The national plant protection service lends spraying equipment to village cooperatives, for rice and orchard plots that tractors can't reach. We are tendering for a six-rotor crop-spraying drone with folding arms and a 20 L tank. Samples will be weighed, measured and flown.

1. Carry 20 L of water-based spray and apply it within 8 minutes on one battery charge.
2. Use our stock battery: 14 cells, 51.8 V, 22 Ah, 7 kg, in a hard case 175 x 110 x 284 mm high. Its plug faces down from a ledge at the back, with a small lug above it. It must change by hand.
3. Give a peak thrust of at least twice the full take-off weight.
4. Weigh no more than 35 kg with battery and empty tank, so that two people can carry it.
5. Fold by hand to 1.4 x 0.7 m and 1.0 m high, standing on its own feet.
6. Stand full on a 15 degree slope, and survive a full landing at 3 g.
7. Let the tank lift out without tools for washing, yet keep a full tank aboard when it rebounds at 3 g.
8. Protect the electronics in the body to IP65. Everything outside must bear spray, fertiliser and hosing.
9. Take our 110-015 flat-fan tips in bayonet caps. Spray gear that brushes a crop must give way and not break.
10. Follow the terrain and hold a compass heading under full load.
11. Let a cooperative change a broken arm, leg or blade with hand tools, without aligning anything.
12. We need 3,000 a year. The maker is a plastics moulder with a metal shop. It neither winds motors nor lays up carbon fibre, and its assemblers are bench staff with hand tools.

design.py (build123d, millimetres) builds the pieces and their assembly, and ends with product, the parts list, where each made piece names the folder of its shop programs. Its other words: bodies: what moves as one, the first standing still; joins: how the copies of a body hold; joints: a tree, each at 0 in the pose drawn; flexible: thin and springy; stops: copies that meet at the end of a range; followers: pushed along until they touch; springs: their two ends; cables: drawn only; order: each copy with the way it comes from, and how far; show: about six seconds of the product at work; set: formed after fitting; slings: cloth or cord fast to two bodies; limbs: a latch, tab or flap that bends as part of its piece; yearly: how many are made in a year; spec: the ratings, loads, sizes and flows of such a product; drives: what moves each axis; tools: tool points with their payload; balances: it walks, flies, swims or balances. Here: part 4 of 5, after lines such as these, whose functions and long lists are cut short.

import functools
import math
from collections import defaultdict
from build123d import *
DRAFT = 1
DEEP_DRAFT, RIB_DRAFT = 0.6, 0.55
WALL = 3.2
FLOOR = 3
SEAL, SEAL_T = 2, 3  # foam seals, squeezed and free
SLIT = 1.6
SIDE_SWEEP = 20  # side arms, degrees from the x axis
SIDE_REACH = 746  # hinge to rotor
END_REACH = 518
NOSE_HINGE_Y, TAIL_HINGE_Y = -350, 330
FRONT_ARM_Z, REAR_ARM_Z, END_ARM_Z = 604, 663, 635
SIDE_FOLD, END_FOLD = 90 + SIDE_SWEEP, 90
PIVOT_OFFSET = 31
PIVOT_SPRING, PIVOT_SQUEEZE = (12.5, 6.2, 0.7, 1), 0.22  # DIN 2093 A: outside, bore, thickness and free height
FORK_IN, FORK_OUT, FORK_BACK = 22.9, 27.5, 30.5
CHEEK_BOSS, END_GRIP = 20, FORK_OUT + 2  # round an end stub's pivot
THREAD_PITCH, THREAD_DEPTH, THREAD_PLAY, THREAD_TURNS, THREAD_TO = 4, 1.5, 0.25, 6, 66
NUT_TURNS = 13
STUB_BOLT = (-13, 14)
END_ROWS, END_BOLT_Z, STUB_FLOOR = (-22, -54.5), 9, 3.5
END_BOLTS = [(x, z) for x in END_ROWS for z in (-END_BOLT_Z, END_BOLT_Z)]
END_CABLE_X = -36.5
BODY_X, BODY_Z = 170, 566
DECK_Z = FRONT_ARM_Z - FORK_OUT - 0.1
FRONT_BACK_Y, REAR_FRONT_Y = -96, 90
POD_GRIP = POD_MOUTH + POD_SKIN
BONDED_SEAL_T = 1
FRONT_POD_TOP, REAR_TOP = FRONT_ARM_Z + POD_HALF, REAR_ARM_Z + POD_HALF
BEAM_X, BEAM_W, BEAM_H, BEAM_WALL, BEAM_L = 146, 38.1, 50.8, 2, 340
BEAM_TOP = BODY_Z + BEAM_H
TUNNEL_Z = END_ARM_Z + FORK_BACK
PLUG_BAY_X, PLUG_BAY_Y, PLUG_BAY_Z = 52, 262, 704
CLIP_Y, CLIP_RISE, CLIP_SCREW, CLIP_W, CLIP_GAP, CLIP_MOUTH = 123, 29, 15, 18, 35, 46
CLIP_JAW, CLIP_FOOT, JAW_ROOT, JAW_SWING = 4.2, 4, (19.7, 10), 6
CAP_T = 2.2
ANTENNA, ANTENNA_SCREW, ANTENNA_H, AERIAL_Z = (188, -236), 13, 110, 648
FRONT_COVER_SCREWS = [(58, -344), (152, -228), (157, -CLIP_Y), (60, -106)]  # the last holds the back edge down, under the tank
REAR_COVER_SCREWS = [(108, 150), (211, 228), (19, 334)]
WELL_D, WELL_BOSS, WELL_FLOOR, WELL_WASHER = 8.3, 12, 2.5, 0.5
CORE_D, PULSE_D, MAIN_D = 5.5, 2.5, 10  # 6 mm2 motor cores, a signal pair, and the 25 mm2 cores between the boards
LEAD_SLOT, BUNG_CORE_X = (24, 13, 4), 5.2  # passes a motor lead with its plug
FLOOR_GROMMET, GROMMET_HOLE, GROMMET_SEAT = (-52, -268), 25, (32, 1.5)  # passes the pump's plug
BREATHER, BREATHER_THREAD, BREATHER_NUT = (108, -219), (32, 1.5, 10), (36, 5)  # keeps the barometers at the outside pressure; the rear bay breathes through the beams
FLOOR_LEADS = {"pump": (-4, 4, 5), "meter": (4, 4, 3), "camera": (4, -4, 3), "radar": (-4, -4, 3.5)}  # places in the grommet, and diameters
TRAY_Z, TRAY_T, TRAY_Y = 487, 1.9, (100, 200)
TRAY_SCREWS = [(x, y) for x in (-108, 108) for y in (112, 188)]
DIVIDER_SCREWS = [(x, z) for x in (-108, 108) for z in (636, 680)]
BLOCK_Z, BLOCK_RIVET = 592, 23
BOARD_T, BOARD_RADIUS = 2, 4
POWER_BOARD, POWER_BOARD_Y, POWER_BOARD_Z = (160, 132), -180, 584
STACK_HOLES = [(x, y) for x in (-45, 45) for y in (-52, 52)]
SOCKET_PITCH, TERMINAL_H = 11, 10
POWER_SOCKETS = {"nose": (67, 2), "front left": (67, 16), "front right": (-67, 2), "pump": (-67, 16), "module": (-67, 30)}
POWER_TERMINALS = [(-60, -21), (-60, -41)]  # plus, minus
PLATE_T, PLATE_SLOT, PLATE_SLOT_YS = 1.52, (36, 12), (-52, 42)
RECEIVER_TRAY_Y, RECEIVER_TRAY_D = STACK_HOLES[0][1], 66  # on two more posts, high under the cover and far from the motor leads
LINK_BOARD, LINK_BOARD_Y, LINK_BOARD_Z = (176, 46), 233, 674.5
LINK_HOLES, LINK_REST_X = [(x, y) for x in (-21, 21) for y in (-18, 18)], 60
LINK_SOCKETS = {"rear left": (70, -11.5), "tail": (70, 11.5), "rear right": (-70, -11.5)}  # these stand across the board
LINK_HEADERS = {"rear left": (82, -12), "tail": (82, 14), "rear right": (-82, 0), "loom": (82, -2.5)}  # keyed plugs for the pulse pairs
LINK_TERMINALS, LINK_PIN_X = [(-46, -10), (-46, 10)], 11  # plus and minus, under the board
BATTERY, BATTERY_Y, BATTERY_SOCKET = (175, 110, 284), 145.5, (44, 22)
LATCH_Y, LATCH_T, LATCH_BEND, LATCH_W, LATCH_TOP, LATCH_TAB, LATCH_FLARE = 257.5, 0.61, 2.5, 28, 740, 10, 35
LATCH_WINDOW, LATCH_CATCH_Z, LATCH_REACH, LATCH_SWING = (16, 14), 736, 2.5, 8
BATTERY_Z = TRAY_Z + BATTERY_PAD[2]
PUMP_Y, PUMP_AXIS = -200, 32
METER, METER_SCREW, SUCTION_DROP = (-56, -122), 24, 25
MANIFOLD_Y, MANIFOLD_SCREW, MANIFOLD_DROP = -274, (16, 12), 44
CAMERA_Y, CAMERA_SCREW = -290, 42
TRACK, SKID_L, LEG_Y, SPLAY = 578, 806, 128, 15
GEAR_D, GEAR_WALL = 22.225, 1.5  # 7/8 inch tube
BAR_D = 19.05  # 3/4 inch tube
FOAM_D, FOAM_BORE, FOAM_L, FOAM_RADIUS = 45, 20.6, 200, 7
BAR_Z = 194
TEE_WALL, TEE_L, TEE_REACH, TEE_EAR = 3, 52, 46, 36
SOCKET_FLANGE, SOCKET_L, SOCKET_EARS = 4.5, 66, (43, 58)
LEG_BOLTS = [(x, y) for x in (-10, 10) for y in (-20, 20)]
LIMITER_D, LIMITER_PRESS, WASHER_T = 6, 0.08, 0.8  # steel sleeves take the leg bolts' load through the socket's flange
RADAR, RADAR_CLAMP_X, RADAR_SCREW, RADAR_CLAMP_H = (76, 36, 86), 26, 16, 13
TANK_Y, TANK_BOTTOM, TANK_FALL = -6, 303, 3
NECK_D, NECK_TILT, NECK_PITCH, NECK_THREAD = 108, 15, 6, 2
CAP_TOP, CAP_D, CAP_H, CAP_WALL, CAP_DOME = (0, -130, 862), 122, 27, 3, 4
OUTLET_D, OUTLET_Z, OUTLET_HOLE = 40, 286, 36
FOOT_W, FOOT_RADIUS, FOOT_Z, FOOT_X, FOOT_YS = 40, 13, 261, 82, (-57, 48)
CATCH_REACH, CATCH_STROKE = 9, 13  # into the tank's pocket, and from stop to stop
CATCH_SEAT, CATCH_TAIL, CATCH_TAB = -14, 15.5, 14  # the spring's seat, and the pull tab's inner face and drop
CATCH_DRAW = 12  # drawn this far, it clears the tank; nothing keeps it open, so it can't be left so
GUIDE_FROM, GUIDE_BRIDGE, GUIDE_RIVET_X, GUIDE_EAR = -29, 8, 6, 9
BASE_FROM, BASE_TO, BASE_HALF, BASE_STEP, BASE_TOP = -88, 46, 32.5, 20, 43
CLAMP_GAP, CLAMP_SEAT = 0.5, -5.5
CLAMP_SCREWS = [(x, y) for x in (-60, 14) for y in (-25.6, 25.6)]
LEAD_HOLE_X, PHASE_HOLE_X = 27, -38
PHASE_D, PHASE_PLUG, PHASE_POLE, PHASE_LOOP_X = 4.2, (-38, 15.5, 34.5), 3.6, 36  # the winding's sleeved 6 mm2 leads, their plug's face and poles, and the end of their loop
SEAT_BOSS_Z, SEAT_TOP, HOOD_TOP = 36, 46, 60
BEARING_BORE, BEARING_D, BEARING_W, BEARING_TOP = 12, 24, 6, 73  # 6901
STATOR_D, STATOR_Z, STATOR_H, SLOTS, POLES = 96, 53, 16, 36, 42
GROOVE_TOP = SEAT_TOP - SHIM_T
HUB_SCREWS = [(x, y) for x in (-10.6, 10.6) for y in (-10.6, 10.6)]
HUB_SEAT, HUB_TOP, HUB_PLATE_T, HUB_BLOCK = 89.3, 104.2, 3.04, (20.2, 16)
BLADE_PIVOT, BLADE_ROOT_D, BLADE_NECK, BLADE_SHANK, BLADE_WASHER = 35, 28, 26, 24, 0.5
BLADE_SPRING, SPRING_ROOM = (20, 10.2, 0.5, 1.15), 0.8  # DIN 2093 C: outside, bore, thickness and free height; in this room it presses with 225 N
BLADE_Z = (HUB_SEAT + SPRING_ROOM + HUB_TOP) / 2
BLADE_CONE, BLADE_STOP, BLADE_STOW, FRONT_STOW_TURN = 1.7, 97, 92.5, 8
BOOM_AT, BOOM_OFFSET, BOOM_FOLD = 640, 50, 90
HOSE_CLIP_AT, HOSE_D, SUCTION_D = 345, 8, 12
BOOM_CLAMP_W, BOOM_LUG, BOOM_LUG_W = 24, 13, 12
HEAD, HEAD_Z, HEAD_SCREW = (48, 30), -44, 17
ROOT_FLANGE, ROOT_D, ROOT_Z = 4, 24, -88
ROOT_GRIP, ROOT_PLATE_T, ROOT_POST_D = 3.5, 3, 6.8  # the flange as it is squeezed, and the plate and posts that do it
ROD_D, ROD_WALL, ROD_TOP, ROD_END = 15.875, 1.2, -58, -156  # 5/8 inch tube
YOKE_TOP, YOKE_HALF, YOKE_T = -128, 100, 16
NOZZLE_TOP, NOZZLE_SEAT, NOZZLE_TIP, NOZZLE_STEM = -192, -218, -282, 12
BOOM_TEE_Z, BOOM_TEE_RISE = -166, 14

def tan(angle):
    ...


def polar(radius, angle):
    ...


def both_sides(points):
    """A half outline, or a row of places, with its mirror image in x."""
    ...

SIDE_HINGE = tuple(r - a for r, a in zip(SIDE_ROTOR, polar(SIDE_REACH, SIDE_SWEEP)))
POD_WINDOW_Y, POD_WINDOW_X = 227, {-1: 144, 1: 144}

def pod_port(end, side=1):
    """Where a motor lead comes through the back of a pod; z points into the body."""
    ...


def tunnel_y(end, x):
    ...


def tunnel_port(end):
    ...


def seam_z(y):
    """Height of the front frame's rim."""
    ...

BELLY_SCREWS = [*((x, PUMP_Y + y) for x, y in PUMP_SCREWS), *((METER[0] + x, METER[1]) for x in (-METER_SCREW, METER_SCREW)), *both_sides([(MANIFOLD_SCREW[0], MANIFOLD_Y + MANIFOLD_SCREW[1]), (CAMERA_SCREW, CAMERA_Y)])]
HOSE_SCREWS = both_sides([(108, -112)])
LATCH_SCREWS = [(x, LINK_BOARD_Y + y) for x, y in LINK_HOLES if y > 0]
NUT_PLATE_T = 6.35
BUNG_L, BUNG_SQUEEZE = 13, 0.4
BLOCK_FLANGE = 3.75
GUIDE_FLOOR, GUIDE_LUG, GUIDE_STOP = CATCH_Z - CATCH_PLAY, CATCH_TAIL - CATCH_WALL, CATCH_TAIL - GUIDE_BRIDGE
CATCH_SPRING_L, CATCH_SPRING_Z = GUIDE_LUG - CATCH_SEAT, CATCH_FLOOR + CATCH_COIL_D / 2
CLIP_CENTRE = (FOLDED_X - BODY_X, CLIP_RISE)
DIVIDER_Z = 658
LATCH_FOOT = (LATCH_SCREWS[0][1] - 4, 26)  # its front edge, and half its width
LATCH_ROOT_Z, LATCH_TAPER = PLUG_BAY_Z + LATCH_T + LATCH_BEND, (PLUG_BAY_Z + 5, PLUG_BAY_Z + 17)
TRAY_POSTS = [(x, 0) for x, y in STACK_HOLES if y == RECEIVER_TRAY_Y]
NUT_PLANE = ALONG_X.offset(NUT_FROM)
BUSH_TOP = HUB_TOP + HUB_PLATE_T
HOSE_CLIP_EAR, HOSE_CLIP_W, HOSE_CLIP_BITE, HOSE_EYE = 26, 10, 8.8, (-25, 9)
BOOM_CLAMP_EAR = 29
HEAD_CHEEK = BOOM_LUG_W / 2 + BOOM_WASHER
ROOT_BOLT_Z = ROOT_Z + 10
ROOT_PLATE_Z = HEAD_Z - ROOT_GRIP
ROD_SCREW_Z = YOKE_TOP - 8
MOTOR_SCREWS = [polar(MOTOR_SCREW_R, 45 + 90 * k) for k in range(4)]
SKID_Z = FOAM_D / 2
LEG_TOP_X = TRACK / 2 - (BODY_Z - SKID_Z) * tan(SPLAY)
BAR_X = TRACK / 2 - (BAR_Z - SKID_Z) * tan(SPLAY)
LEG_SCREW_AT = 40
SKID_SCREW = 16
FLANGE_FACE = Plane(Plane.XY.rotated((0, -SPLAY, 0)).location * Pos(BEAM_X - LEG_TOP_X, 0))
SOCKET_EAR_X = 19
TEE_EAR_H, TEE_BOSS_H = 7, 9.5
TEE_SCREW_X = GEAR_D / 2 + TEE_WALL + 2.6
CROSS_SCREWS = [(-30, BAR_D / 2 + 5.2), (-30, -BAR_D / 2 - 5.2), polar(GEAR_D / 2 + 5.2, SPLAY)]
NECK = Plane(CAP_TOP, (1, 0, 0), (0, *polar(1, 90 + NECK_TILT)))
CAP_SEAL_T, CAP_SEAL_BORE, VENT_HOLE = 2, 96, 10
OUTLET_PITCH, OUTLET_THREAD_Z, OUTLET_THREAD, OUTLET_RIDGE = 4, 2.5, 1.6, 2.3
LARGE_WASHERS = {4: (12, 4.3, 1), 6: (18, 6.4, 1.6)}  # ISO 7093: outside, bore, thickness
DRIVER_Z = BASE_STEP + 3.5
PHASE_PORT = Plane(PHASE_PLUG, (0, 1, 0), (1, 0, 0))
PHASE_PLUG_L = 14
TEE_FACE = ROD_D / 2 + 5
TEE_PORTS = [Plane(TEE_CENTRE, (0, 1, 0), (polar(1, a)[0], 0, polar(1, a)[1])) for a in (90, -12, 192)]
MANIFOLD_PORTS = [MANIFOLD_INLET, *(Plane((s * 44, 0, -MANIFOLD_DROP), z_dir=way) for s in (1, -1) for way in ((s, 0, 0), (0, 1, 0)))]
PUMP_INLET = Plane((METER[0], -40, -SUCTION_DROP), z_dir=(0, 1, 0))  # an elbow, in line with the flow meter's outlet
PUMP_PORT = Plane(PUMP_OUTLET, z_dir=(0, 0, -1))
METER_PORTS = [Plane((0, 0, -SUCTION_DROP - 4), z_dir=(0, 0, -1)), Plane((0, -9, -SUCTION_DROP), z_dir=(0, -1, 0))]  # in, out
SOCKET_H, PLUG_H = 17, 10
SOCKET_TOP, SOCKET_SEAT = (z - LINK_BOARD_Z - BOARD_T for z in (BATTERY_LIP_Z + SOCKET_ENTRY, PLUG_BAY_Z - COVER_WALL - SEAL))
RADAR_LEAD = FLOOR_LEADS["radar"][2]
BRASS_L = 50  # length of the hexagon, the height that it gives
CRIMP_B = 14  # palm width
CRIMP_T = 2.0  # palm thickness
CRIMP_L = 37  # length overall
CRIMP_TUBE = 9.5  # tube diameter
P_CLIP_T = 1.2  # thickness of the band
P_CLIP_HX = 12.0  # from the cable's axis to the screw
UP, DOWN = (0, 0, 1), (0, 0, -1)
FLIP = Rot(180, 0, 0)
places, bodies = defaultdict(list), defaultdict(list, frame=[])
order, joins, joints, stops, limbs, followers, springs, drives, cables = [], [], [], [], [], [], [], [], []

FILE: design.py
def point(place, *at):
    return [round(v, 3) for v in (place * Pos(*at)).position]


def heading(place, *way):
    return [round(v, 5) for v in ((place * Pos(*way)).position - place.position).normalized()]


def frame_at(origin, x_dir, z_dir):
    return Plane(origin, x_dir, z_dir).location


def fit(piece, spots, way=UP, travel=40, body="frame", steps=order):
    """Puts copies of a piece in their places; they come from way, in their own frame."""
    names, last = [], None
    for place in spots if isinstance(spots, list) else [spots]:
        places[piece].append(place)
        names.append(f"{piece}-{len(places[piece])}")
        bodies[body].append(names[-1])
        if heading(place, *way) != last:
            last = heading(place, *way)
            steps.append({"put": [], "from": last, "travel": travel})
        steps[-1]["put"].append(names[-1])
    return names if isinstance(spots, list) else names[0]


def fit_group(name, group, place, way, travel, steps=order):
    steps += [{"group": name, "steps": group}, {"put": [f"@{name}"], "from": heading(place, *way), "travel": travel}]


def fasten(names, to, how):
    joins.extend([name, to, how] for name in (names if isinstance(names, list) else [names]))


def toward(place, at, way):
    """A screw's place: its head at this point, and pointing back along way."""
    return place * Plane(at, z_dir=way).location


def sealed_nuts(spots):
    """Lock nuts inside a bay, on nylon washers that seal the holes."""
    fit("Sealing washer M4", spots, travel=14)
    fit("Nut M4", [place * Pos(0, 0, WASHER_T) for place in spots], travel=14)


def add_rivets(spots):
    for shell, mandrel in zip(fit("Rivet", spots), fit("Rivet mandrel", spots, steps=[])):
        order[-1]["put"].append(mandrel)
        fasten(mandrel, shell, "crimp")


def screwed_on(step, place, lead, turning, sliding=0):
    """Makes a step screw its piece along the way it comes from, after sliding it that far."""
    way = Vector(step.pop("from"))
    del step["travel"]
    step |= {"path": [list(way * move) for move in (turning, sliding) if move], "lead": lead, "at": point(place, 0, 0, 0)}


HERE = Location()
SIDES = (1, -1)
side_frame = {1: HERE, -1: Rot(0, 0, 180)}

# Chassis
front_frame = fit("Front frame", HERE)
posts = [(x, POWER_BOARD_Y + y, POWER_BOARD_Z) for x, y in STACK_HOLES]
front_cover_seats = [(x, y, seam_z(y) + 1) for x, y in both_sides(FRONT_COVER_SCREWS)]
rear_cover_seats = [(x, y, REAR_TOP + SEAL) for x, y in both_sides(REAR_COVER_SCREWS)]
fasten(fit("Insert", [Pos(p) for p in posts + front_cover_seats], travel=120), front_frame, "press")  # all inserts are knurled and set in hot
fit("Grommet", Pos(*FLOOR_GROMMET, DECK_Z), travel=160)
fit("Breather", Pos(*BREATHER, DECK_Z - FLOOR), DOWN)
fit("Breather nut", Pos(*BREATHER, DECK_Z), travel=120)
beam_places = [side_frame[s] * Pos(BEAM_X, 0, BODY_Z + BEAM_H / 2) for s in SIDES]
for s, place in zip(SIDES, beam_places):
    group = []
    fit("Beam", place, steps=group)
    fit("Beam insert", [place * side_frame[end] * Pos(0, LEG_Y) for end in SIDES], (0, 1, 0), 80, steps=group)
    fit_group(f"beam {s}", group, HERE, DOWN, 70)  # a bead of sealant shuts the gap round each end
rear_frame = fit("Rear frame", HERE, travel=80)
fasten(fit("Insert", [Pos(x, LINK_BOARD_Y + y, LINK_BOARD_Z) for x, y in LINK_HOLES] + [Pos(p) for p in rear_cover_seats]), rear_frame, "press")
for place in beam_places:
    block = toward(place, (-BEAM_W / 2, 0, BLOCK_Z - BODY_Z - BEAM_H / 2), (-1, 0, 0))
    block = frame_at(block.position, (0, 1, 0), heading(block, *UP))
    fit("Tank block", block)
    add_rivets([block * Pos(x, 0, BLOCK_FLANGE) for x in (-BLOCK_RIVET, BLOCK_RIVET)])
catches = {}
for s, name in zip(SIDES, ("left catch", "right catch")):
    place, group = side_frame[s] * Pos(BEAM_X, 0, BODY_Z), []
    guide = fit("Catch guide", place, steps=group)
    catch = catches[name] = fit("Tank catch", place, body=name, steps=group)
    spring = fit("Catch spring", toward(place, (CATCH_SEAT, 0, CATCH_SPRING_Z), (1, 0, 0)), steps=[])
    group.append({"put": [spring], "from": list(UP), "travel": 20})
    fit_group(name, group, HERE, DOWN, 40)
    add_rivets([place * Pos(GUIDE_RIVET_X, y, -BLOCK_FLANGE) * FLIP for y in (-BLOCK_RIVET, BLOCK_RIVET)])
    joints.append({"name": name, "type": "slide", "on": "frame", "moves": name, "at": point(place, 0, 0, CATCH_SPRING_Z), "axis": [s, 0, 0], "range": [0, CATCH_STROKE]})
    stops += [{"joint": name, "at": at, "between": [catch, guide]} for at in (0, CATCH_STROKE)]
    springs.append({"copy": spring, "from": ["frame", point(place, GUIDE_LUG, 0, CATCH_SPRING_Z)], "to": [name, point(place, CATCH_SEAT, 0, CATCH_SPRING_Z)]})
tray = fit("Battery tray", Pos(0, sum(TRAY_Y) / 2, TRAY_Z - TRAY_T), DOWN)
fasten(fit("Battery pad", [Pos(0, y, TRAY_Z) for y in (TRAY_Y[0] + 9, TRAY_Y[1] - 9)], travel=240), tray, "glue")
# Four P-clips carry the rear arms' hoses past the tank; the rear two share the tray's front screws
P_CLIP_GRIP = 2 * P_CLIP_T + 0.2
p_clips = [Pos(x, y, z) * side_frame[1 if x < 0 else -1] * FLIP * Pos(-P_CLIP_HX, 0) for spots, z in ((HOSE_SCREWS, BODY_Z), (TRAY_SCREWS[::2], BODY_Z - TRAY_T)) for x, y in spots]
fit("P-clip", p_clips, travel=15)
fit("Tapping screw 4.2x13", [place * Pos(P_CLIP_HX, 0, P_CLIP_GRIP) for place in p_clips] + [Pos(x, y, BODY_Z - TRAY_T) * FLIP for x, y in TRAY_SCREWS[1::2]])
divider = frame_at((0, REAR_FRONT_Y, DIVIDER_Z), (1, 0, 0), (0, -1, 0))
fit("Divider", divider)
fit("Button screw M4x16", [divider * Pos(x, z - DIVIDER_Z, TRAY_T) for x, z in DIVIDER_SCREWS])
sealed_nuts([divider * Pos(x, z - DIVIDER_Z, (z - 4 - REAR_TOP) * tan(DEEP_DRAFT) + 0.3 - WALL) * FLIP for x, z in DIVIDER_SCREWS])

# Landing gear
leg_places = {}
for s in SIDES:
    c, n = polar(1, SPLAY)
    for end in SIDES:
        leg = leg_places[s, end] = frame_at((s * LEG_TOP_X, end * LEG_Y, BODY_Z), (s * c, 0, n), (s * n, 0, -c))
        socket = fit("Leg socket", leg)
        bolts = [leg * FLANGE_FACE.location * Pos(x, y) for x, y in LEG_BOLTS]
        nut_plate = fit("Nut plate", frame_at((s * BEAM_X, end * LEG_Y, BEAM_TOP + FLOOR + NUT_PLATE_T * (s != end)), (s, 0, 0), (0, 0, s * end)), (0, 0, s * end), 100)
        fasten(nut_plate, rear_frame if end > 0 else front_frame, "glue")  # bedded in sealant, like the socket: it seals the holes and stays when a leg is changed
        fasten(fit("Limiter", bolts, travel=70), socket, "press")
        fit("Washer M4", [b * Pos(0, 0, SOCKET_FLANGE) for b in bolts], travel=70)
        fit("Screw M4x65", [b * Pos(0, 0, SOCKET_FLANGE + WASHER_T) for b in bolts], travel=70)
        fasten(fit("Leg", leg, travel=70), socket, "clamp")
        fit("Tapping screw 2.9x9.5", toward(leg, (-GEAR_D / 2 - 3.7, 0, LEG_SCREW_AT), (-1, 0, 0)))
        fit("Screw M4x16", [toward(leg, (SOCKET_EAR_X, -4.8, z), (0, -1, 0)) for z in SOCKET_EARS], travel=20)
        fit("Nut M4", [toward(leg, (SOCKET_EAR_X, 4.8, z), (0, 1, 0)) for z in SOCKET_EARS], travel=12)
for k, end in enumerate(SIDES):
    for s in SIDES:
        tee = frame_at((s * BAR_X, end * LEG_Y, BAR_Z), (s, 0, 0), (0, -s, 0))
        fit("Cross tee base", tee, DOWN)
        if s > 0:
            crossbar = fit("Crossbar", frame_at((0, end * LEG_Y, BAR_Z), (0, -1, 0), (1, 0, 0)), (1, 0, 0))
        fasten([crossbar, f"Leg-{k + (1 if s > 0 else 3)}"], fit("Cross tee cap", tee), "clamp")
        fit("Tapping screw 3.5x16", [tee * Pos(x, y, TEE_EAR_H) for x, y in CROSS_SCREWS])
for s in SIDES:
    outboard, group = (s * c, 0, n), []
    skid = frame_at((s * TRACK / 2, 0, SKID_Z), outboard, (0, s, 0))
    skid_tube = fit("Skid", skid, steps=group)
    tees = [frame_at((s * TRACK / 2, end * LEG_Y, SKID_Z), (0, s, 0), outboard) for end in SIDES]
    for k, (end, tee) in enumerate(zip(SIDES, tees)):
        fasten(fit("Skid tee", tee, (s * end, 0, 0), 320, steps=group), f"Leg-{k + (1 if s > 0 else 3)}", "clamp")
        fit("Tapping screw 2.9x9.5", tee * Pos(SKID_SCREW, 0, GEAR_D / 2 + TEE_WALL), steps=group)
        fasten(fit("Foot sleeve", skid * Rot(90 - 90 * s * end, 0, 0) * Pos(0, 0, SKID_L / 2 - FOAM_L), travel=FOAM_L + 10, steps=group), skid_tube, "press")
    fit_group(f"skid {s}", group, leg_places[s, 1], UP, 60)
    fit("Tapping screw 3.5x16", [tee * Pos(x, TEE_EAR, TEE_EAR_H) for tee in tees for x in (-TEE_SCREW_X, TEE_SCREW_X)])
radar = frame_at((0, -LEG_Y - RADAR_CLAMP_H, BAR_Z), (1, 0, 0), (0, -1, 0))
radar_clamps = [radar * Pos(x, 0, -RADAR_CLAMP_H) * Rot(0, 0, 90) for x in (-RADAR_CLAMP_X, RADAR_CLAMP_X)]
fit("Radar clamp", radar_clamps)
fit("Radar", radar)
fasten(fit("Radar clamp", [place * FLIP for place in radar_clamps]), crossbar, "clamp")
fit("Screw M4x35", [place * FLIP * Pos(x, 0, RADAR_CLAMP_H) for place in radar_clamps for x in (-RADAR_SCREW, RADAR_SCREW)])
bar_tie, leg_ties = frame_at((-130, -LEG_Y, BAR_Z), UP, (-1, 0, 0)), [leg_places[-1, -1] * Pos(0, 0, z) for z in (300, 130)]
for piece, spots, tube in (("Crossbar tie", bar_tie, crossbar), ("Leg tie", leg_ties, "Leg-4")):  # for the radar's lead
    fasten(fit(piece, spots), tube, "tie")
    order[-1] = {"put": order[-1]["put"], "in_place": "tied"}

# Clips for the folded arms
clips, clip_places = {}, {}

for s in SIDES:
    for end, z in ((-1, REAR_ARM_Z - CLIP_RISE), (1, FRONT_ARM_Z + CLIP_RISE)):
        place = clip_places[s, -end] = frame_at((s * BODY_X, end * CLIP_Y, z), (s, 0, 0), (0, s * end, 0))
        clips[s, -end] = fit("Arm clip", place, (1, 0, 0))
        wall = WALL + (REAR_TOP - z + 4) * tan(DEEP_DRAFT) if end > 0 else WALL + 0.5 + (FRONT_POD_TOP - z + 4) * tan(DEEP_DRAFT)
        fit("Screw M4x16", [toward(place, (CLIP_FOOT + 0.04, 0, y), (1, 0, 0)) for y in (-CLIP_SCREW, CLIP_SCREW)])
        sealed_nuts([toward(place, (-wall, 0, y), (-1, 0, 0)) for y in (-CLIP_SCREW, CLIP_SCREW)])

# Pump, meter and manifold
pump, meter, manifold, camera = (Pos(x, y, BODY_Z) for x, y in ((0, PUMP_Y), METER, (0, MANIFOLD_Y), (0, CAMERA_Y)))
fit("Manifold", manifold, DOWN, 80)
order[-1]["put"] += fit("Manifold collet", [manifold * port.location for port in MANIFOLD_PORTS], steps=[])
pump_body = fit("Pump", pump, DOWN, 90)
pump_rotor = fit("Pump rotor", pump, body="pump rotor", steps=[])
order[-1]["put"] += [pump_rotor, fit("Pump collet", pump * PUMP_PORT.location, steps=[]), fit("Inlet collet", pump * PUMP_INLET.location, steps=[])]
joints.append({"name": "pump", "type": "hinge", "on": "frame", "moves": "pump rotor", "at": point(pump, 0, 0, -PUMP_AXIS), "axis": [0, 1, 0]})
drives.append({"joint": "pump", "by": [pump_body, pump_rotor], "rated": 0.19, "peak": 0.48, "speed": 18000})
fit("Flow meter", meter, DOWN, 80)  # its hose is pushed into both units before the meter is screwed on
order[-1]["put"] += fit("Meter collet", [meter * port.location for port in METER_PORTS], steps=[])
belly_screws = [Pos(x, y, BODY_Z - 3) * FLIP for x, y in BELLY_SCREWS]
fit("Tapping screw 4.2x13", [place for place in belly_screws if place.position.Y != CAMERA_Y], travel=100)


def add_propeller(name, motor, hand):
    # The blades are paired by weight and moment, and the whole propeller is balanced on a mandrel
    rotor, hub, group = f"{name} rotor", motor * Rot(0, 0, 90), []
    hub_copy = fit("Propeller hub", hub, body=rotor, steps=group)
    pivots = [hub * Rot(0, 0, a) * Pos(BLADE_PIVOT, 0) for a in (0, 180)]
    fasten(fit("Blade bush", pivots, DOWN, body=rotor, steps=group), hub_copy, "press")
    fit_group(f"{name} hub", group, motor, UP, 40)
    fit("Blade spring", [p * Pos(0, 0, HUB_SEAT + BLADE_SPRING[3]) * FLIP for p in pivots], DOWN, body=rotor)  # its rim bears on the washer's steel back
    washers = fit("Blade washer", [p * Pos(0, 0, HUB_SEAT + SPRING_ROOM) for p in pivots], body=rotor)
    for k, (pivot, washer) in enumerate(zip(pivots, washers), 1):
        joint, eye, group = f"{name} blade {k}", pivot * Pos(0, 0, BLADE_Z), []
        blade = fit("Anticlockwise blade" if hand > 0 else "Clockwise blade", eye, body=joint, steps=group)
        fasten(fit("Eye bush", eye, travel=20, body=joint, steps=group), blade, "press")
        fit_group(joint, group, motor, UP, 40)
        joints.append({"name": joint, "type": "hinge", "on": rotor, "moves": joint, "at": point(pivot, 0, 0, BLADE_Z), "axis": list(UP), "range": [-BLADE_STOP, BLADE_STOP], "holds_by": [washer, blade]})
        stops.extend({"joint": joint, "at": s * BLADE_STOP, "between": [blade, hub_copy]} for s in SIDES)
    fit("Blade washer", [p * Pos(0, 0, HUB_TOP - BLADE_WASHER) for p in pivots], body=rotor)
    fit("Hub plate", hub * Pos(0, 0, HUB_TOP), body=rotor)
    fit("Button screw M4x30", [hub * Pos(x, y, BUSH_TOP) for x, y in HUB_SCREWS], body=rotor)
    fit("Washer M6", [p * Pos(0, 0, BUSH_TOP) for p in pivots], body=rotor)
    fit("Button screw M6x16", [p * Pos(0, 0, BUSH_TOP + 2 * WASHER_T) for p in pivots], body=rotor)


def add_bearing(name, place, post, steps):
    """Presses a bearing into the post from below, and gives its inner ring."""
    fasten(fit("Bearing outer ring", place, DOWN, body=f"{name} arm", steps=steps), post, "press")
    inner_ring = fit("Bearing inner ring", place, body=f"{name} rotor", steps=[])
    steps[-1]["put"].append(inner_ring)
    return inner_ring


def add_motor(name, motor, hand):
    arm, rotor, unit, bell = f"{name} arm", f"{name} rotor", [], []
    post = fit("Bearing post", motor, body=arm, steps=unit)
    upper_ring = add_bearing(name, motor * Pos(0, 0, BEARING_TOP - BEARING_W), post, unit)
    stator = fit("Stator", motor, body=arm, steps=unit)
    unit[-1]["put"].append(fit("Winding", motor, body=arm, steps=[]))
    fasten(stator, post, "glue")
    bell_copy = fit("Bell", motor, body=rotor, steps=bell)
    ring = fit("Magnet ring", motor, DOWN, body=rotor, steps=bell)
    shaft = fit("Shaft", motor, travel=60, body=rotor, steps=bell)
    fasten(ring, bell_copy, "glue")  # the bell is then balanced to G6.3, with epoxy putty between its fan ribs
    fit_group(f"{name} bell", bell, motor, UP, 50, unit)  # a tube anvil stands in the post's open bore, backs the upper inner ring and guides the shaft
    fit("Bearing spacer", motor * Pos(0, 0, SEAT_TOP + BEARING_W), DOWN, body=arm, steps=unit)
    lower_ring = add_bearing(name, motor * Pos(0, 0, SEAT_TOP), post, unit)  # a flat sleeve presses both rings at once, with the post's flange in a collet and the shaft's head on an anvil
    fasten([bell_copy, upper_ring, lower_ring], shaft, "press")  # H7/p6 in the bell, with retaining compound, and the head carries the thrust; only a push fit in the bearings, which the circlip holds
    fit("Shim", motor * Pos(0, 0, GROOVE_TOP), DOWN, 10, rotor, unit)
    fit("Circlip", motor * Pos(0, 0, GROOVE_TOP - 1.05), DOWN, 10, rotor, unit)
    seat = []
    fit("Motor seat", motor, body=arm, steps=seat)
    fit("Phase grommet", motor * Pos(PHASE_HOLE_X, 0, SEAT_TOP), body=arm, steps=seat)
    fit_group(f"{name} seat", seat, motor, DOWN, 40, unit)
    fit("Screw M3x8", [motor * Pos(x, y, BASE_TOP) * FLIP for x, y in MOTOR_SCREWS], body=arm, steps=unit)
    base = fit("Motor base", motor, body=arm)
    driver = fit("Speed controller", motor, body=arm)
    fasten(driver, base, "glue")  # potted in the base
    # The motor lies beside the open base while its leads are plugged in; their 170 mm then lie in a loop under its seat
    fasten(fit("Phase plug", motor * PHASE_PORT.location, travel=10, body=arm), driver, "press")  # held by its sprung contacts
    lamp = fit("Lamp", motor, (1, 0, 0), body=arm)
    fit_group(f"{name} motor", unit, motor, UP, 50)
    fasten(lamp, fit("Clamp cap", motor, DOWN, body=arm), "clamp")
    fit("Screw M4x50", [motor * Pos(x, y, CLAMP_SEAT) * FLIP for x, y in CLAMP_SCREWS], travel=60, body=arm)
    joints.append({"name": rotor, "type": "hinge", "on": arm, "moves": rotor, "at": point(motor, 0, 0, STATOR_Z), "axis": [0, 0, hand]})
    drives.append({"joint": rotor, "by": [stator, ring], "rated": 4.4, "peak": 8.5, "speed": 25800})


def add_boom(name, along, outward, tube):
    arm, swing, group = f"{name} arm", f"{name} boom", []
    x_dir = Vector(outward).cross(Vector(UP))
    to_tip = (0, 0, x_dir.dot(Vector(heading(along, 1, 0, 0))))
    clip = frame_at(point(along, HOSE_CLIP_AT, 0, 0), -Vector(outward), x_dir)
    fasten(fit("Hose clip", clip, to_tip, SIDE_REACH - HOSE_CLIP_AT + 40, arm), tube, "clamp")
    fit("Tapping screw 2.9x13", toward(clip, (SLIT / 2 + 4.2, HOSE_CLIP_EAR, 0), (1, 0, 0)), body=arm)
    clamp = frame_at(point(along, BOOM_AT, 0, 0), outward, x_dir)
    clamp_copy = fit("Boom clamp", clamp, to_tip, SIDE_REACH - BOOM_AT + 50, arm)
    fasten(clamp_copy, tube, "clamp")
    fit("Screw M4x16", toward(clamp, (SLIT / 2 + 4.2, BOOM_CLAMP_EAR, 0), (1, 0, 0)), body=arm)
    fit("Nut M4", toward(clamp, (-SLIT / 2 - 4.2, BOOM_CLAMP_EAR, 0), (-1, 0, 0)), travel=12, body=arm)
    boom = frame_at(point(clamp, BOOM_OFFSET, 0, 0), x_dir, UP)
    head = fit("Boom head", boom, body=swing, steps=group)
    root = fit("Boom root", boom, DOWN, body=swing, steps=group)
    fit("Root plate", boom, DOWN, 50, swing, group)
    fit("Tapping screw 3.5x16", [boom * Pos(x, 0, ROOT_PLATE_Z - ROOT_PLATE_T) * FLIP for x in (-HEAD_SCREW, HEAD_SCREW)], body=swing, steps=group)
    fasten(fit("Boom rod", boom, DOWN, body=swing, steps=group), root, "press")
    near, far = (toward(boom, (s * (ROOT_D / 2 - (HEAD_Z - ROOT_FLANGE - ROOT_BOLT_Z - 3.5) * tan(DRAFT)), 0, ROOT_BOLT_Z), (s, 0, 0)) for s in SIDES)
    fit("Washer M3", [near, far], travel=10, body=swing, steps=group)
    fit("Button screw M3x30", near * Pos(0, 0, 0.5), body=swing, steps=group)
    fit("Nut M3", far * Pos(0, 0, 0.5), travel=10, body=swing, steps=group)
    fit("Yoke", boom, DOWN, body=swing, steps=group)
    fit("Tapping screw 2.9x9.5", toward(boom, (0, -ROD_D / 2 - 3, ROD_SCREW_Z), (0, -1, 0)), body=swing, steps=group)
    for a in (0, 180):
        nozzle = boom * Rot(0, 0, a) * Pos(YOKE_HALF, 0)
        fit("Nozzle body", nozzle, DOWN, body=swing, steps=group)
        group[-1]["put"].append(fit("Nozzle cap", nozzle, body=swing, steps=[]))
        fit("Nozzle nut", nozzle * Pos(0, 0, NOZZLE_TOP) * Rot(0, 0, 30), travel=10, body=swing, steps=group)
    fit("Boom tee", boom, (0, 1, 0), body=swing, steps=group)
    group[-1]["put"] += fit("Tee collet", [boom * port.location for port in TEE_PORTS], body=swing, steps=[])
    fit("Tapping screw 2.9x9.5", toward(boom, (0, TEE_FACE + 3, BOOM_TEE_Z), (0, 1, 0)), body=swing, steps=group)
    washers = fit("Boom washer", [toward(boom, (s * BOOM_LUG_W / 2, 0, 0), (s, 0, 0)) for s in SIDES], travel=10, body=swing)
    fit_group(swing, group, boom, DOWN, 40)
    fit("Screw M5x30", toward(boom, (HEAD_CHEEK + 4, 0, 0), (1, 0, 0)), body=swing)
    fit("Nut M5", toward(boom, (-HEAD_CHEEK - 4, 0, 0), (-1, 0, 0)), travel=15, body=swing)
    joints.append({"name": swing, "type": "hinge", "on": arm, "moves": swing, "at": point(boom, 0, 0, 0), "axis": list(x_dir), "range": [0, BOOM_FOLD], "holds_by": [washers[0], clamp_copy]})
    stops.extend({"joint": swing, "at": at, "between": [head, clamp_copy]} for at in (0, BOOM_FOLD))
    return clip, boom


def add_jaws(name, clip, place, tube):
    """Each jaw of a stowing clip bends about its root, and the tube pushes it aside."""
    cx, cy = CLIP_CENTRE
    for way, limb in zip(SIDES, (f"{name} jaw 1", f"{name} jaw 2")):
        low, high = sorted((cy + way * JAW_ROOT[1], cy + way * 30))
        box = [[cx - JAW_ROOT[0] - 3, low, -CLIP_W], [cx + 26, high, CLIP_W]]
        limbs.append({"name": limb, "of": clip, "box": box, "at": point(place, cx - JAW_ROOT[0], cy + way * JAW_ROOT[1], 0), "axis": heading(place, 0, 0, way), "range": [0, JAW_SWING]})
        followers.append({"joint": limb, "between": [limb, tube], "toward": -1})


def stowed(*names, spun=0):
    """What must be done before these arms can fold."""
    moves = {f"{name} {joint}": value for name in names for joint, value in (("nut", NUT_TURNS * 360), ("blade 1", BLADE_STOW), ("blade 2", -BLADE_STOW))}
    return moves | {f"{name} rotor": spun + ARMS[name][0] * ARMS[name][2] * FRONT_STOW_TURN for name in names if name.startswith("front")}


# Each rotor turns against both its neighbours
ARMS = {"nose": (0, -1, -1), "front left": (1, -1, 1), "rear left": (1, 1, -1), "tail": (0, 1, 1), "rear right": (-1, 1, -1), "front right": (-1, -1, 1)}  # side, end, hand of the rotor
hinges, motors, booms = {}, {}, {}
for name, (s, end, hand) in ARMS.items():
    arm, fold, nut_joint, group = f"{name} arm", f"{name} fold", f"{name} nut", []
    if s:
        c, n = polar(1, SIDE_SWEEP)
        hinge = frame_at((s * SIDE_HINGE[0], end * SIDE_HINGE[1], REAR_ARM_Z if end > 0 else FRONT_ARM_Z), (s * c, end * n, 0), (0, 0, -s * end))
        top = -s * end
    else:
        hinge = frame_at((0, TAIL_HINGE_Y if end > 0 else NOSE_HINGE_Y, END_ARM_Z), (0, end, 0), (-end, 0, 0))
        stub = fit("End stub", hinge, (0, 1, 0), 120)
        seats = [toward(hinge, (x, STUB_FLOOR - FORK_BACK, z), (0, 1, 0)) for x, z in END_BOLTS]
        fasten(fit("Stub limiter", seats, travel=100), stub, "press")  # they run on through the roof and dowel the stub; the bolts are tightened on them
        bars = [Pos(0, tunnel_y(end, x), TUNNEL_Z + FLOOR) for x in END_ROWS]
        fasten(fit("Nut bar", bars, travel=70), rear_frame if end > 0 else front_frame, "glue")  # bedded in sealant, which seals the holes
        fit("Large washer M4", seats, travel=100)
        fit("Button screw M4x16", [place * Pos(0, 0, LARGE_WASHERS[4][2]) for place in seats], travel=100)
    root = fit("Arm root", hinge, body=arm, steps=group)
    tube = fit("Side tube" if s else "End tube", hinge, (1, 0, 0), 80, arm, group)
    fasten(tube, root, "glue")
    if s:
        stub = fit("Side stub", hinge, (0, -1, 0), 90, steps=group)
        fit_group(arm, group, hinge, (1, 0, 0), 100)
        pins = [toward(hinge, (*at, 0), (0, 0, top)) for at in ((0, PIVOT_OFFSET), STUB_BOLT)]
        fit("Pod sleeve", pins, travel=80)
        heads, nuts = [place * Pos(0, 0, POD_GRIP) for place in pins], [place * FLIP * Pos(0, 0, POD_GRIP) for place in pins]
        if end > 0:  # these holes open under the rear cover
            fit("Bonded seal", heads, travel=10)
            fit("Screw M6x75", [place * Pos(0, 0, BONDED_SEAL_T) for place in heads], travel=80)
            fit("Nut M6", nuts, travel=15)
        else:  # low heads under the hinge cap; the nuts are tightened on the sleeves, with thread locker
            fit("Button screw M6x70", heads, travel=80)
            fit("Plain nut M6", nuts, travel=15)
    else:
        fit_group(arm, group, hinge, (0, 1, 0), 90)
        fit("End sleeve", hinge * Pos(0, PIVOT_OFFSET), travel=70)
        # A nested pair of disc springs on each side presses the cheeks onto the root with 1.3 kN. The nut is set for 8 N m of friction,
        # which takes 13 J over the fold, so an arm that is let go (10 J) comes to rest before its stop
        (_, _, thick, free), washer = PIVOT_SPRING, LARGE_WASHERS[6][2]
        sides = [hinge * Pos(0, PIVOT_OFFSET) * turn * Pos(0, 0, END_GRIP) for turn in (HERE, FLIP)]
        for side, fastener, travel in zip(sides, ("Screw M6x75", "Nut M6"), (80, 15)):
            fit("Large washer M6", side, travel=20)
            for k in range(2):
                fit("Pivot spring", side * Pos(0, 0, washer + k * thick), travel=20)
            fit(fastener, side * Pos(0, 0, washer + thick + free - PIVOT_SQUEEZE), travel=travel)
    port = pod_port(end, s) if s else tunnel_port(end)
    fasten(fit("Lead bung", port.location, travel=BUNG_L + 2), rear_frame if end > 0 else front_frame, "press")
    reach, angle = (SIDE_REACH, SIDE_FOLD) if s else (END_REACH, END_FOLD)
    nut = fit("Lock nut", hinge * NUT_PLANE.location, body=nut_joint)
    screwed_on(order[-1], hinge, THREAD_PITCH, 8 * THREAD_PITCH, reach)
    along = frame_at(hinge.position, heading(hinge, 1, 0, 0), UP)
    hinges[name], motors[name] = hinge, along * Pos(reach, 0)
    first = stowed(name)
    if s:
        booms[name] = add_boom(name, along, heading(hinge, 0, -1, 0), tube)
        add_jaws(name, clips[s, end], clip_places[s, end], tube)
        rear = name.replace("front", "rear")
        first |= stowed(rear) | {f"{rear} boom": BOOM_FOLD} | ({f"{rear} fold": SIDE_FOLD} if end < 0 else {})
    add_motor(name, motors[name], hand)
    joints.append({"name": fold, "type": "hinge", "on": "frame", "moves": arm, "at": point(hinge, 0, PIVOT_OFFSET, 0), "axis": heading(hinge, *UP), "range": [0, angle], "after": first, "holds_by": [nut, stub]})
    # The nut leaves its thread after seven turns and is slid the rest of the way
    joints.append({"name": nut_joint, "type": "screw", "on": arm, "moves": nut_joint, "at": point(hinge, 0, 0, 0), "axis": heading(hinge, 1, 0, 0), "pitch": THREAD_PITCH, "range": [0, NUT_TURNS * 360], "comes_out": True})
    stops += [{"joint": fold, "at": 0, "between": [tube, stub]}, {"joint": fold, "at": angle, "between": [tube, clips[s, end]] if s else [root, stub]}]

# Camera, boards and avionics
fit("Camera", camera, (0, -0.3, -1))
fit("Tapping screw 4.2x13", [place for place in belly_screws if place.position.Y == CAMERA_Y], travel=20)
power_board = Pos(0, POWER_BOARD_Y, POWER_BOARD_Z)
link_board = Pos(0, LINK_BOARD_Y, LINK_BOARD_Z)
sockets = {name: power_board * Pos(x, y, BOARD_T) for name, (x, y) in POWER_SOCKETS.items()} | {name: link_board * Pos(x, y, BOARD_T) * Rot(0, 0, 90) for name, (x, y) in LINK_SOCKETS.items()}
power_terminals = [power_board * Pos(x, y, BOARD_T) for x, y in POWER_TERMINALS]
link_terminals = [link_board * Pos(x, y) * FLIP for x, y in LINK_TERMINALS]


def add_lugs(terminals, steps):
    lugs = [place * Pos(0, 0, TERMINAL_H) * Rot(0, 0, 180) for place in terminals]
    fit("Ring lug", lugs, steps=steps)
    fit("Spring washer", [place * Pos(0, 0, CRIMP_T) for place in lugs], steps=steps)
    fit("Button screw M6x10", [place * Pos(0, 0, CRIMP_T + 0.5) for place in lugs], steps=steps)
    return lugs


group = []
board = fit("Power board", power_board, steps=group)
fasten(fit("Power socket", [sockets[name] for name in POWER_SOCKETS], steps=group) + fit("Terminal", power_terminals, steps=group), board, "solder")
fit_group("power board", group, HERE, UP, 170)
front_lugs = add_lugs(power_terminals, order)
group = []
board = fit("Battery board", link_board, steps=group)
fit("Battery socket", link_board * Pos(0, 0, BOARD_T), steps=group)
contacts = fit("Battery contact", [link_board * Pos(s * LINK_PIN_X, 0, BOARD_T) for s in SIDES], steps=[])
group[-1]["put"] += contacts
fasten(contacts + fit("Power socket", [sockets[name] for name in LINK_SOCKETS], steps=group) + fit("Terminal", link_terminals, steps=group), board, "solder")
rear_lugs = add_lugs(link_terminals, group)
fit_group("battery board", group, HERE, UP, 50)
fit("Button screw M3x6", [link_board * Pos(x, y, BOARD_T) for x, y in LINK_HOLES if y < 0])
fit("Cover post", [link_board * Pos(x, y, BOARD_T) for x, y in LINK_HOLES if y > 0])
for k, place in enumerate(sockets.values(), 1):
    fasten(fit("Power plug", place * Pos(0, 0, SOCKET_H)), f"Power socket-{k}", "press")  # held by its sprung contacts
lower_plate = power_board * Pos(0, 0, BOARD_T + BRASS_L)
upper_plate = lower_plate * Pos(0, 0, PLATE_T + BRASS_L)
controller, power_module = lower_plate * Pos(-14, 0, PLATE_T), lower_plate * Pos(31, 0, PLATE_T)
receiver_tray = upper_plate * Pos(0, RECEIVER_TRAY_Y, PLATE_T + BRASS_L)
receiver, satellite = upper_plate * Pos(0, -10, PLATE_T), receiver_tray * Pos(0, 0, PLATE_T)
fit("Standoff", [power_board * Pos(x, y, BOARD_T) for x, y in STACK_HOLES])
plate = fit("Controller plate", lower_plate)
fasten([fit("Flight controller", controller), fit("Power module", power_module)], plate, "glue")  # all four modules sit on adhesive foam pads
fit("Standoff", [lower_plate * Pos(x, y, PLATE_T) for x, y in STACK_HOLES])
plate = fit("Upper plate", upper_plate)
fit("Button screw M3x6", [upper_plate * Pos(x, y, PLATE_T) for x, y in STACK_HOLES if y != RECEIVER_TRAY_Y])
fasten(fit("Radio receiver", receiver), plate, "glue")
fit("Standoff", [receiver_tray * Pos(x, y, -BRASS_L) for x, y in TRAY_POSTS])
plate = fit("Receiver tray", receiver_tray)
fit("Button screw M3x6", [receiver_tray * Pos(x, y, PLATE_T) for x, y in TRAY_POSTS])
fasten(fit("Satellite receiver", satellite), plate, "glue")
for s, cap in zip(SIDES, ("Left hinge cap", "Right hinge cap")):
    fit(cap, Pos(0, 0, FRONT_POD_TOP), (s, 0, 0))
    antenna = Pos(s * ANTENNA[0], ANTENNA[1], FRONT_POD_TOP + CAP_T)
    fit("Antenna", antenna)
    fit("Tapping screw 2.9x9.5", [antenna * Pos(0, y, 1.5) for y in (-ANTENNA_SCREW, ANTENNA_SCREW)])

# Covers
fasten(fit("Front seal", HERE, travel=80), front_frame, "glue")
fit("Front cover", HERE, travel=100)
fasten(fit("Rear seal", Pos(0, 0, REAR_TOP)), rear_frame, "glue")
fit("Socket seal", link_board * Pos(0, 0, BOARD_T + SOCKET_SEAT))
fit("Rear cover", HERE)
wells = [Pos(x, y, z + WELL_FLOOR) for x, y, z in front_cover_seats + rear_cover_seats]
latch = fit("Battery latch", HERE)
latch_seats = [Pos(x, y, PLUG_BAY_Z + LATCH_T) for x, y in LATCH_SCREWS]
fit("Sealing washer", wells + latch_seats, travel=50)
fit("Button screw M3x8", [place * Pos(0, 0, WELL_WASHER) for place in wells + latch_seats], travel=50)

# Tank and battery
group, neck = [], NECK.location
tank = fit("Tank", HERE, body="tank", steps=group)
fasten(fit("Tank foot", [Pos(s * FOOT_X, y, FOOT_Z) * side_frame[s] for s in SIDES for y in FOOT_YS], DOWN, body="tank", steps=group), tank, "weld")  # by hot plate, in a jig
outlet = Pos(0, TANK_Y, OUTLET_Z)
fit("Outlet cap", outlet, DOWN, body="outlet cap", steps=group)
screwed_on(group[-1], outlet, OUTLET_PITCH, 4 * OUTLET_PITCH, 40)
lid = []
filler_cap = fit("Filler cap", neck, body="filler cap", steps=lid)
fit("Cap seal", neck * Pos(0, 0, -CAP_WALL - CAP_SEAL_T), DOWN, body="filler cap", steps=lid)
strap = fit("Cap strap", neck, travel=50, body="tank", steps=group)
group += [{"group": "filler cap", "steps": lid}, {"put": ["@filler cap"], "from": heading(neck, *UP), "travel": 0}]
screwed_on(group[-1], neck, NECK_PITCH, 4 * NECK_PITCH, 30)
vent = fit("Vent", neck * Pos(0, 0, CAP_DOME), body="filler cap", steps=group)
fasten(vent, filler_cap, "snap")
fit_group("tank", group, HERE, UP, 560)
order[-1]["aside"] = {catch: [s * CATCH_DRAW, 0, 0] for s, catch in zip(SIDES, catches.values())}

limbs += [{"name": "battery latch", "of": latch, "box": [[-LATCH_FOOT[1] - 1, LATCH_Y - 1, LATCH_ROOT_Z], [LATCH_FOOT[1] + 1, LATCH_Y + LATCH_TAB, LATCH_TOP + LATCH_TAB]], "at": [0, LATCH_Y, LATCH_ROOT_Z], "axis": [-1, 0, 0], "range": [0, LATCH_SWING]}]
# The tank lifts out once both catches are drawn and its hose is pulled from the outlet's self-closing port.
joints += [{"name": "tank", "type": "slide", "on": "frame", "moves": "tank", "at": [0, TANK_Y, BEAM_TOP], "axis": list(UP), "range": [0, 540], "comes_out": True, "after": dict.fromkeys(catches, CATCH_DRAW), "holds_by": "hand"},
           {"name": "battery", "type": "slide", "on": "frame", "moves": "battery", "at": [0, BATTERY_Y, BATTERY_Z], "axis": list(UP), "range": [0, 320], "comes_out": True, "after": {"battery latch": LATCH_SWING}, "holds_by": "hand"},
           {"name": "filler cap", "type": "screw", "on": "tank", "moves": "filler cap", "at": list(CAP_TOP), "axis": heading(neck, *UP), "pitch": NECK_PITCH, "range": [0, 1080], "comes_out": True},
           {"name": "outlet cap", "type": "screw", "on": "tank", "moves": "outlet cap", "at": point(outlet, 0, 0, 0), "axis": list(DOWN), "pitch": OUTLET_PITCH, "range": [0, 1080], "comes_out": True}]
for name, (_, _, hand) in ARMS.items():
    add_propeller(name, motors[name], hand)
fit("Battery", Pos(0, BATTERY_Y, BATTERY_Z), travel=340, body="battery")  # last, so that no one handles a live propeller


# ---------------------------------------------------------------- cables and hoses
# Supply rails
#   51.8 V, 120 A in hover, 520 A for the seconds of full throttle: battery, with its own fuse -> battery socket (300 A, 600 A peak) -> battery board
#   51.8 V from the battery board's three XT90 sockets: the rear and tail speed controllers (20 A each in hover, 87 A peak), by 6 mm2 cores
#   51.8 V, 62 A in hover, 263 A peak: battery board -> two 25 mm2 cores, one on the other in the right beam so that their fields cancel at the compass -> power board
#   51.8 V from the power board's five XT90 sockets: the front and nose speed controllers, the pump's own driver (1.2 A) and the power module (0.6 A), these two on 5 A fuses
#   12 V 3 A from the power module: the radio receiver, which feeds the camera, and the flight controller's radar port. 5 V 3 A: flight controller, satellite receiver and flow meter
# Each motor: three 6 mm2 phase leads with a keyed plug (45 A, 90 A peak) to its speed controller, which feeds the arm lamp and takes its pulse from the flight controller by a pair between its cores.
# The three rear pairs plug into the battery board, and go on as one loom through the left beam. Each arm unplugs in its own bay, and its plugs pass all its slots.
# The pump takes its pulse by a pair in its lead. Flow meter, radar and satellite receiver report to the flight controller, and the camera's video goes to the radio receiver.
# The drives have no brakes or encoders. Stop: the pilot disarms the drives by radio, and pulling the battery isolates the aircraft.

BLACK_LEAD, RED_LEAD, PULSE_LEAD, HOSE = "black rubber", "#b3201a plastic", "#d0d0d0 plastic", "clear"


def cable(d, finish, *legs):
    """Each leg is a body, a place, and the corners of the run in that place's frame; corners are rounded to three diameters and a little."""
    spots = [(body, Vector(point(place, *at))) for body, place, *run in legs for at in run]
    runs = [b[1] - a[1] for a, b in zip(spots, spots[1:])]
    backs = [0, *(3.3 * d * tan(a.get_angle(b) / 2) for a, b in zip(runs, runs[1:])), 0]
    fits = [min(1, 0.98 * run.length / (a + b + 1e-9)) for run, a, b in zip(runs, backs, backs[1:])]
    through = [(*spots[0], runs[0])]
    for k, (body, corner) in enumerate(spots[1:-1], 1):
        back = backs[k] * min(fits[k - 1], fits[k])
        through += [(body, corner - runs[k - 1].normalized() * back, runs[k - 1]), (body, corner + runs[k].normalized() * back, runs[k])][: 1 + (back > 0.5)]
    through.append((*spots[-1], runs[-1]))
    cables.append({"d": d, "finish": finish, "through": [[body, [round(v, 2) for v in at], [round(v, 4) for v in way.normalized()]] for body, at, way in through]})


def fixed(*run):
    return ("frame", HERE, *run)


def twin(d, *legs):
    """A plus and a minus core. Each leg is a body, a place, the plus core's offset from the middle of the run, and the corners."""
    for way, finish in zip(SIDES, (RED_LEAD, BLACK_LEAD)):
        cable(d, finish, *((body, place * Pos(Vector(apart) * way), *run) for body, place, apart, *run in legs))


def fixed_pair(apart, *run):
    return ("frame", HERE, apart, *run)


def twisted(start, end, apart, quarters):
    """A straight run of a pair, twisted by this many quarter turns."""
    run = Vector(end) - Vector(start)
    return [fixed_pair(Vector(apart).rotate(Axis((0, 0, 0), run), 90 * k), Vector(start) + run * k / quarters) for k in range(quarters + 1)]


PLUG_TOP = SOCKET_H + PLUG_H
PLUG_Z = POWER_BOARD_Z + BOARD_T + PLUG_TOP
LOOP_Z, LINK_LOOP_Z, BEAM_LEAD_Z = PLUG_Z + 36, 721, 592
CONTROLLER_Z, RECEIVER_Z = controller.position.Z + 9, receiver.position.Z + 7
CONTROLLER_YS, MODULE_YS, RECEIVER_YS = ([place.position.Y + s * (half - 2) for s in (-1, 1)] for place, half in ((controller, 36), (power_module, 29), (receiver, 28)))
PLUGS = {name: (place.position.X, place.position.Y) for name, place in sockets.items()}
HEADERS = {name: (x, LINK_BOARD_Y + y) for name, (x, y) in LINK_HEADERS.items()}
HEADER_Z, HEADER_LOOP_Z = LINK_BOARD_Z + BOARD_T, 700
CORE_X, POLE_X = (CORE_D + PULSE_D) / 2 + 0.1, SOCKET_PITCH / 2
SLACK = [(70 + 24 * k, *polar(11.5, 90 * k)) for k in range(16, 0, -1)]  # a loose coil in each tube pays out the 60 mm that folding takes
CONTROLLER_PORTS = {name: controller.position.X + 4 * k for k, name in enumerate(("meter", "radar", "pump", "front right", "satellite", "nose", "front left", "loom"), -4)}


def to_plug(name, z=LOOP_Z):
    return (*PLUGS[name], z), (*PLUGS[name], PLUG_Z)


def to_header(name):
    return (*HEADERS[name], HEADER_LOOP_Z), (*HEADERS[name], HEADER_Z)


def to_controller(name, y):
    return (CONTROLLER_PORTS[name], y, CONTROLLER_Z), (CONTROLLER_PORTS[name], CONTROLLER_YS[0], CONTROLLER_Z)


def phase_loop(angle):
    """One of three leads that lie together: down from the winding, round the controller's bay and back to the plug."""
    (x, y, z), (aside, up), (pole_y, pole_z), (c, s) = PHASE_PLUG, polar(2.5, angle), polar(PHASE_POLE, angle), polar(1, -30)
    down = (PHASE_HOLE_X + (up - 1) * c + aside * s, (up - 1) * s - aside * c)
    loop = [(u, v, z + up) for u, v in (down, (-12 - aside / 4, -y - aside), (PHASE_LOOP_X + aside, -y - aside), (PHASE_LOOP_X + aside, y + aside), (0, y + aside))]
    return (*down, STATOR_Z - 3), *loop, *((x + PHASE_PLUG_L + run, y + pole_y, z + pole_z) for run in (8, 0))


for name, (s, end, _) in ARMS.items():
    arm, motor, hinge, (x, y) = f"{name} arm", motors[name], hinges[name], PLUGS[name]
    in_base, in_tube = ((LEAD_HOLE_X, 0, DRIVER_Z), (LEAD_HOLE_X, 0, -3)), ((490, 0, 0), *SLACK, (60, 0, 0), (0, 0, 0))
    across = Vector(heading(hinge, *UP))
    if s:
        z = hinge.position.Z
        in_frame = [(s * 162, end * POD_WINDOW_Y, z)]
    else:
        hole_y = tunnel_y(end, END_CABLE_X)
        in_frame = [(0, hole_y, END_ARM_Z)]
    if name == "nose":  # twisted all the way through the bay, for the compass's sake
        aside = (0, CORE_X, 0)
        bay = [fixed_pair((BUNG_CORE_X, 0, 0), (0, hole_y, 670)), fixed_pair(aside, (0, hole_y, 686)), *twisted((26, hole_y, 686), (82, hole_y, 686), aside, 5), fixed_pair((0, 0, CORE_X), (102, hole_y, 686))]
        bay += [*twisted((100, -292, 680), (x + 8, -204, LOOP_Z + 4), (0, 0, CORE_X), 5), fixed_pair((POLE_X, 0, 0), *to_plug(name))]
        pulse = [(0, hole_y, 698), (-44, hole_y, 694), (-44, -262, 680), *to_controller(name, -256)]
    elif name == "tail":
        bay = [fixed_pair(across * BUNG_CORE_X, (0, hole_y, 674)), fixed_pair((0, CORE_X, 0), (0, hole_y, 712), (x + 30, hole_y - 14, 712), (x + 42, y + 4, LINK_LOOP_Z - 6)), fixed_pair((0, POLE_X, 0), (x + 22, y, LINK_LOOP_Z), (x, y, LINK_LOOP_Z))]
        pulse = [(0, hole_y, 690), (10, 276, 700), (96, 268, HEADER_LOOP_Z + 2), *to_header(name)]
    elif end < 0:
        bay = [fixed_pair(across * BUNG_CORE_X, (s * 140, -POD_WINDOW_Y, z)), fixed_pair((across - Vector(s * across.Z, 0, 0)) * CORE_X, (s * 120, -POD_WINDOW_Y - 3, z))]
        bay += [fixed_pair((-s * across.Z * CORE_X, 0, 0), (s * 116, -226, LOOP_Z + 6)), fixed_pair((0, CORE_X, 0), (s * 102, y - 4, LOOP_Z + 8)), fixed_pair((POLE_X, 0, 0), *to_plug(name, LOOP_Z + 8))]
        pulse = [(s * 130, -POD_WINDOW_Y, z), (s * 120, -242, z + 8), (s * 100, -242, CONTROLLER_Z + 12), (s * 44, -244, CONTROLLER_Z + 12), *to_controller(name, -242)]
    else:
        bay = [fixed_pair(across * BUNG_CORE_X, (s * 140, POD_WINDOW_Y, z)), fixed_pair((0, 3, 3 * across.Z), (s * 112, y, z)), fixed_pair((0, POLE_X, 0), (s * 110, y, LINK_LOOP_Z), (x, y, LINK_LOOP_Z))]
        pulse = [(s * 128, POD_WINDOW_Y, z), (s * 122, 238, z + 8), (s * 98, 232, HEADER_LOOP_Z), *to_header(name)]
    if end > 0:
        bay.append(("frame", sockets[name], (POLE_X, 0, 0), (0, 0, PLUG_TOP)))
    twin(CORE_D, (arm, motor, (0, CORE_X, 0), *in_base), (arm, hinge, (0, 0, CORE_X), *in_tube), fixed_pair(across * BUNG_CORE_X, *in_frame), *bay)
    cable(PULSE_D, PULSE_LEAD, (arm, motor, *in_base), (arm, hinge, *in_tube), fixed(*in_frame, *pulse))
    for k, finish in enumerate((RED_LEAD, BLACK_LEAD, "#d8b820 plastic")):
        cable(PHASE_D, finish, (arm, motor, *phase_loop(90 + 120 * k)))
    cable(2, BLACK_LEAD, (arm, motor, (LEAD_HOLE_X + 4.6, 0, DRIVER_Z), (LEAD_HOLE_X + 4.6, 0, 10), (BASE_TO - 2, 0, 10)))

# The front feed: both poles lie together, one on the other
for way, finish, front, rear in zip(SIDES, (RED_LEAD, BLACK_LEAD), front_lugs, rear_lugs):
    barrel_end, z = (CRIMP_L - CRIMP_B / 2 - 4, 0, CRIMP_TUBE / 2), BEAM_LEAD_Z + way * (MAIN_D / 2 + 0.2)
    drop_x = -100 - 4 * way
    cable(MAIN_D, finish, ("frame", rear, barrel_end, (rear.position.X - drop_x, 0, CRIMP_TUBE / 2)), fixed((drop_x, 238 - 4 * way, z), (3 - BEAM_X, 222, z), (-BEAM_X, 176, z), (-BEAM_X, front.position.Y, z)), ("frame", front, barrel_end))

# The rear arms' pulses, and the pump's
cable(4, PULSE_LEAD, fixed(*to_header("loom")[::-1], (110, 236, HEADER_LOOP_Z), (110, 240, BEAM_LEAD_Z), (BEAM_X - 4, 220, BEAM_LEAD_Z), (BEAM_X, 176, BEAM_LEAD_Z), (BEAM_X, -204, BEAM_LEAD_Z), (96, -210, BEAM_LEAD_Z + 8),
                           (90, -238, 628), (60, -262, CONTROLLER_Z + 22), *to_controller("loom", -262)))
cable(2, PULSE_LEAD, fixed((PLUGS["pump"][0] + 8, PLUGS["pump"][1], PLUG_Z), (PLUGS["pump"][0] + 8, PLUGS["pump"][1], CONTROLLER_Z), (-52, -222, CONTROLLER_Z), *to_controller("pump", -224)))

# Avionics
module_x, front_slot, rear_slot = power_module.position.X, *(POWER_BOARD_Y + y for y in PLATE_SLOT_YS)
cable(4, BLACK_LEAD, fixed(*to_plug("module", 672)[::-1], (module_x - 6, -124, 674), (module_x - 6, -124, CONTROLLER_Z - 1), (module_x - 6, MODULE_YS[1], CONTROLLER_Z - 1)))
cable(2.5, RED_LEAD, fixed((module_x - 10, MODULE_YS[1], CONTROLLER_Z - 1), (module_x - 10, -132, CONTROLLER_Z - 1), (0, -132, CONTROLLER_Z), (0, CONTROLLER_YS[1], CONTROLLER_Z)))
cable(2.5, RED_LEAD, fixed((module_x, MODULE_YS[1], CONTROLLER_Z - 1), (module_x, -138, CONTROLLER_Z - 4), (-5, -134, CONTROLLER_Z + 4), (-5, CONTROLLER_YS[1], CONTROLLER_Z)))
cable(2.5, RED_LEAD, fixed((module_x + 6, MODULE_YS[1], CONTROLLER_Z - 1), (module_x + 6, rear_slot, CONTROLLER_Z - 1), (10, rear_slot, 674), (10, rear_slot, RECEIVER_Z), (10, RECEIVER_YS[1], RECEIVER_Z)))
cable(2.5, BLACK_LEAD, fixed((-10, CONTROLLER_YS[1], CONTROLLER_Z), (-10, rear_slot + 2, CONTROLLER_Z), (-10, rear_slot + 2, RECEIVER_Z), (-10, RECEIVER_YS[1], RECEIVER_Z)))
cable(2.5, BLACK_LEAD, ("frame", satellite, (0, -30, 4), (0, -42, 4), (0, -42, -22)), fixed((2, front_slot, RECEIVER_Z + 22), (2, front_slot, CONTROLLER_Z + 24), *to_controller("satellite", front_slot)))
for s in SIDES:
    cable(2, BLACK_LEAD, fixed((s * (ANTENNA[0] - 6), ANTENNA[1], AERIAL_Z), (s * 134, ANTENNA[1], AERIAL_Z), (s * 84, -244, RECEIVER_Z + 4), (s * 12, -236, RECEIVER_Z), (s * 12, RECEIVER_YS[0], RECEIVER_Z)))


def up_through_floor(dx, dy, _, top):
    x, y = FLOOR_GROMMET[0] + dx, FLOOR_GROMMET[1] + dy
    return (x, y, BODY_Z - 12), (x, y, top)


# Under the frame: pump, flow meter, camera and radar
cable(5, BLACK_LEAD, fixed((-20, -168, 547), (-42, -176, 554), *up_through_floor(*FLOOR_LEADS["pump"], 672), *to_plug("pump", 672)))
cable(3, BLACK_LEAD, fixed((-67, -133, 557), (-76, -150, 558), *up_through_floor(*FLOOR_LEADS["meter"], 654), *to_controller("meter", -246)))
cable(3, BLACK_LEAD, fixed((-30, -320, 559), (-30, -284, 556), *up_through_floor(*FLOOR_LEADS["camera"], RECEIVER_Z + 6), (-34, -240, RECEIVER_Z + 8), (-6, -236, RECEIVER_Z + 2), (-6, RECEIVER_YS[0], RECEIVER_Z)))
on_bar, on_leg = (BAR_D + RADAR_LEAD) / 2, (GEAR_D + RADAR_LEAD) / 2
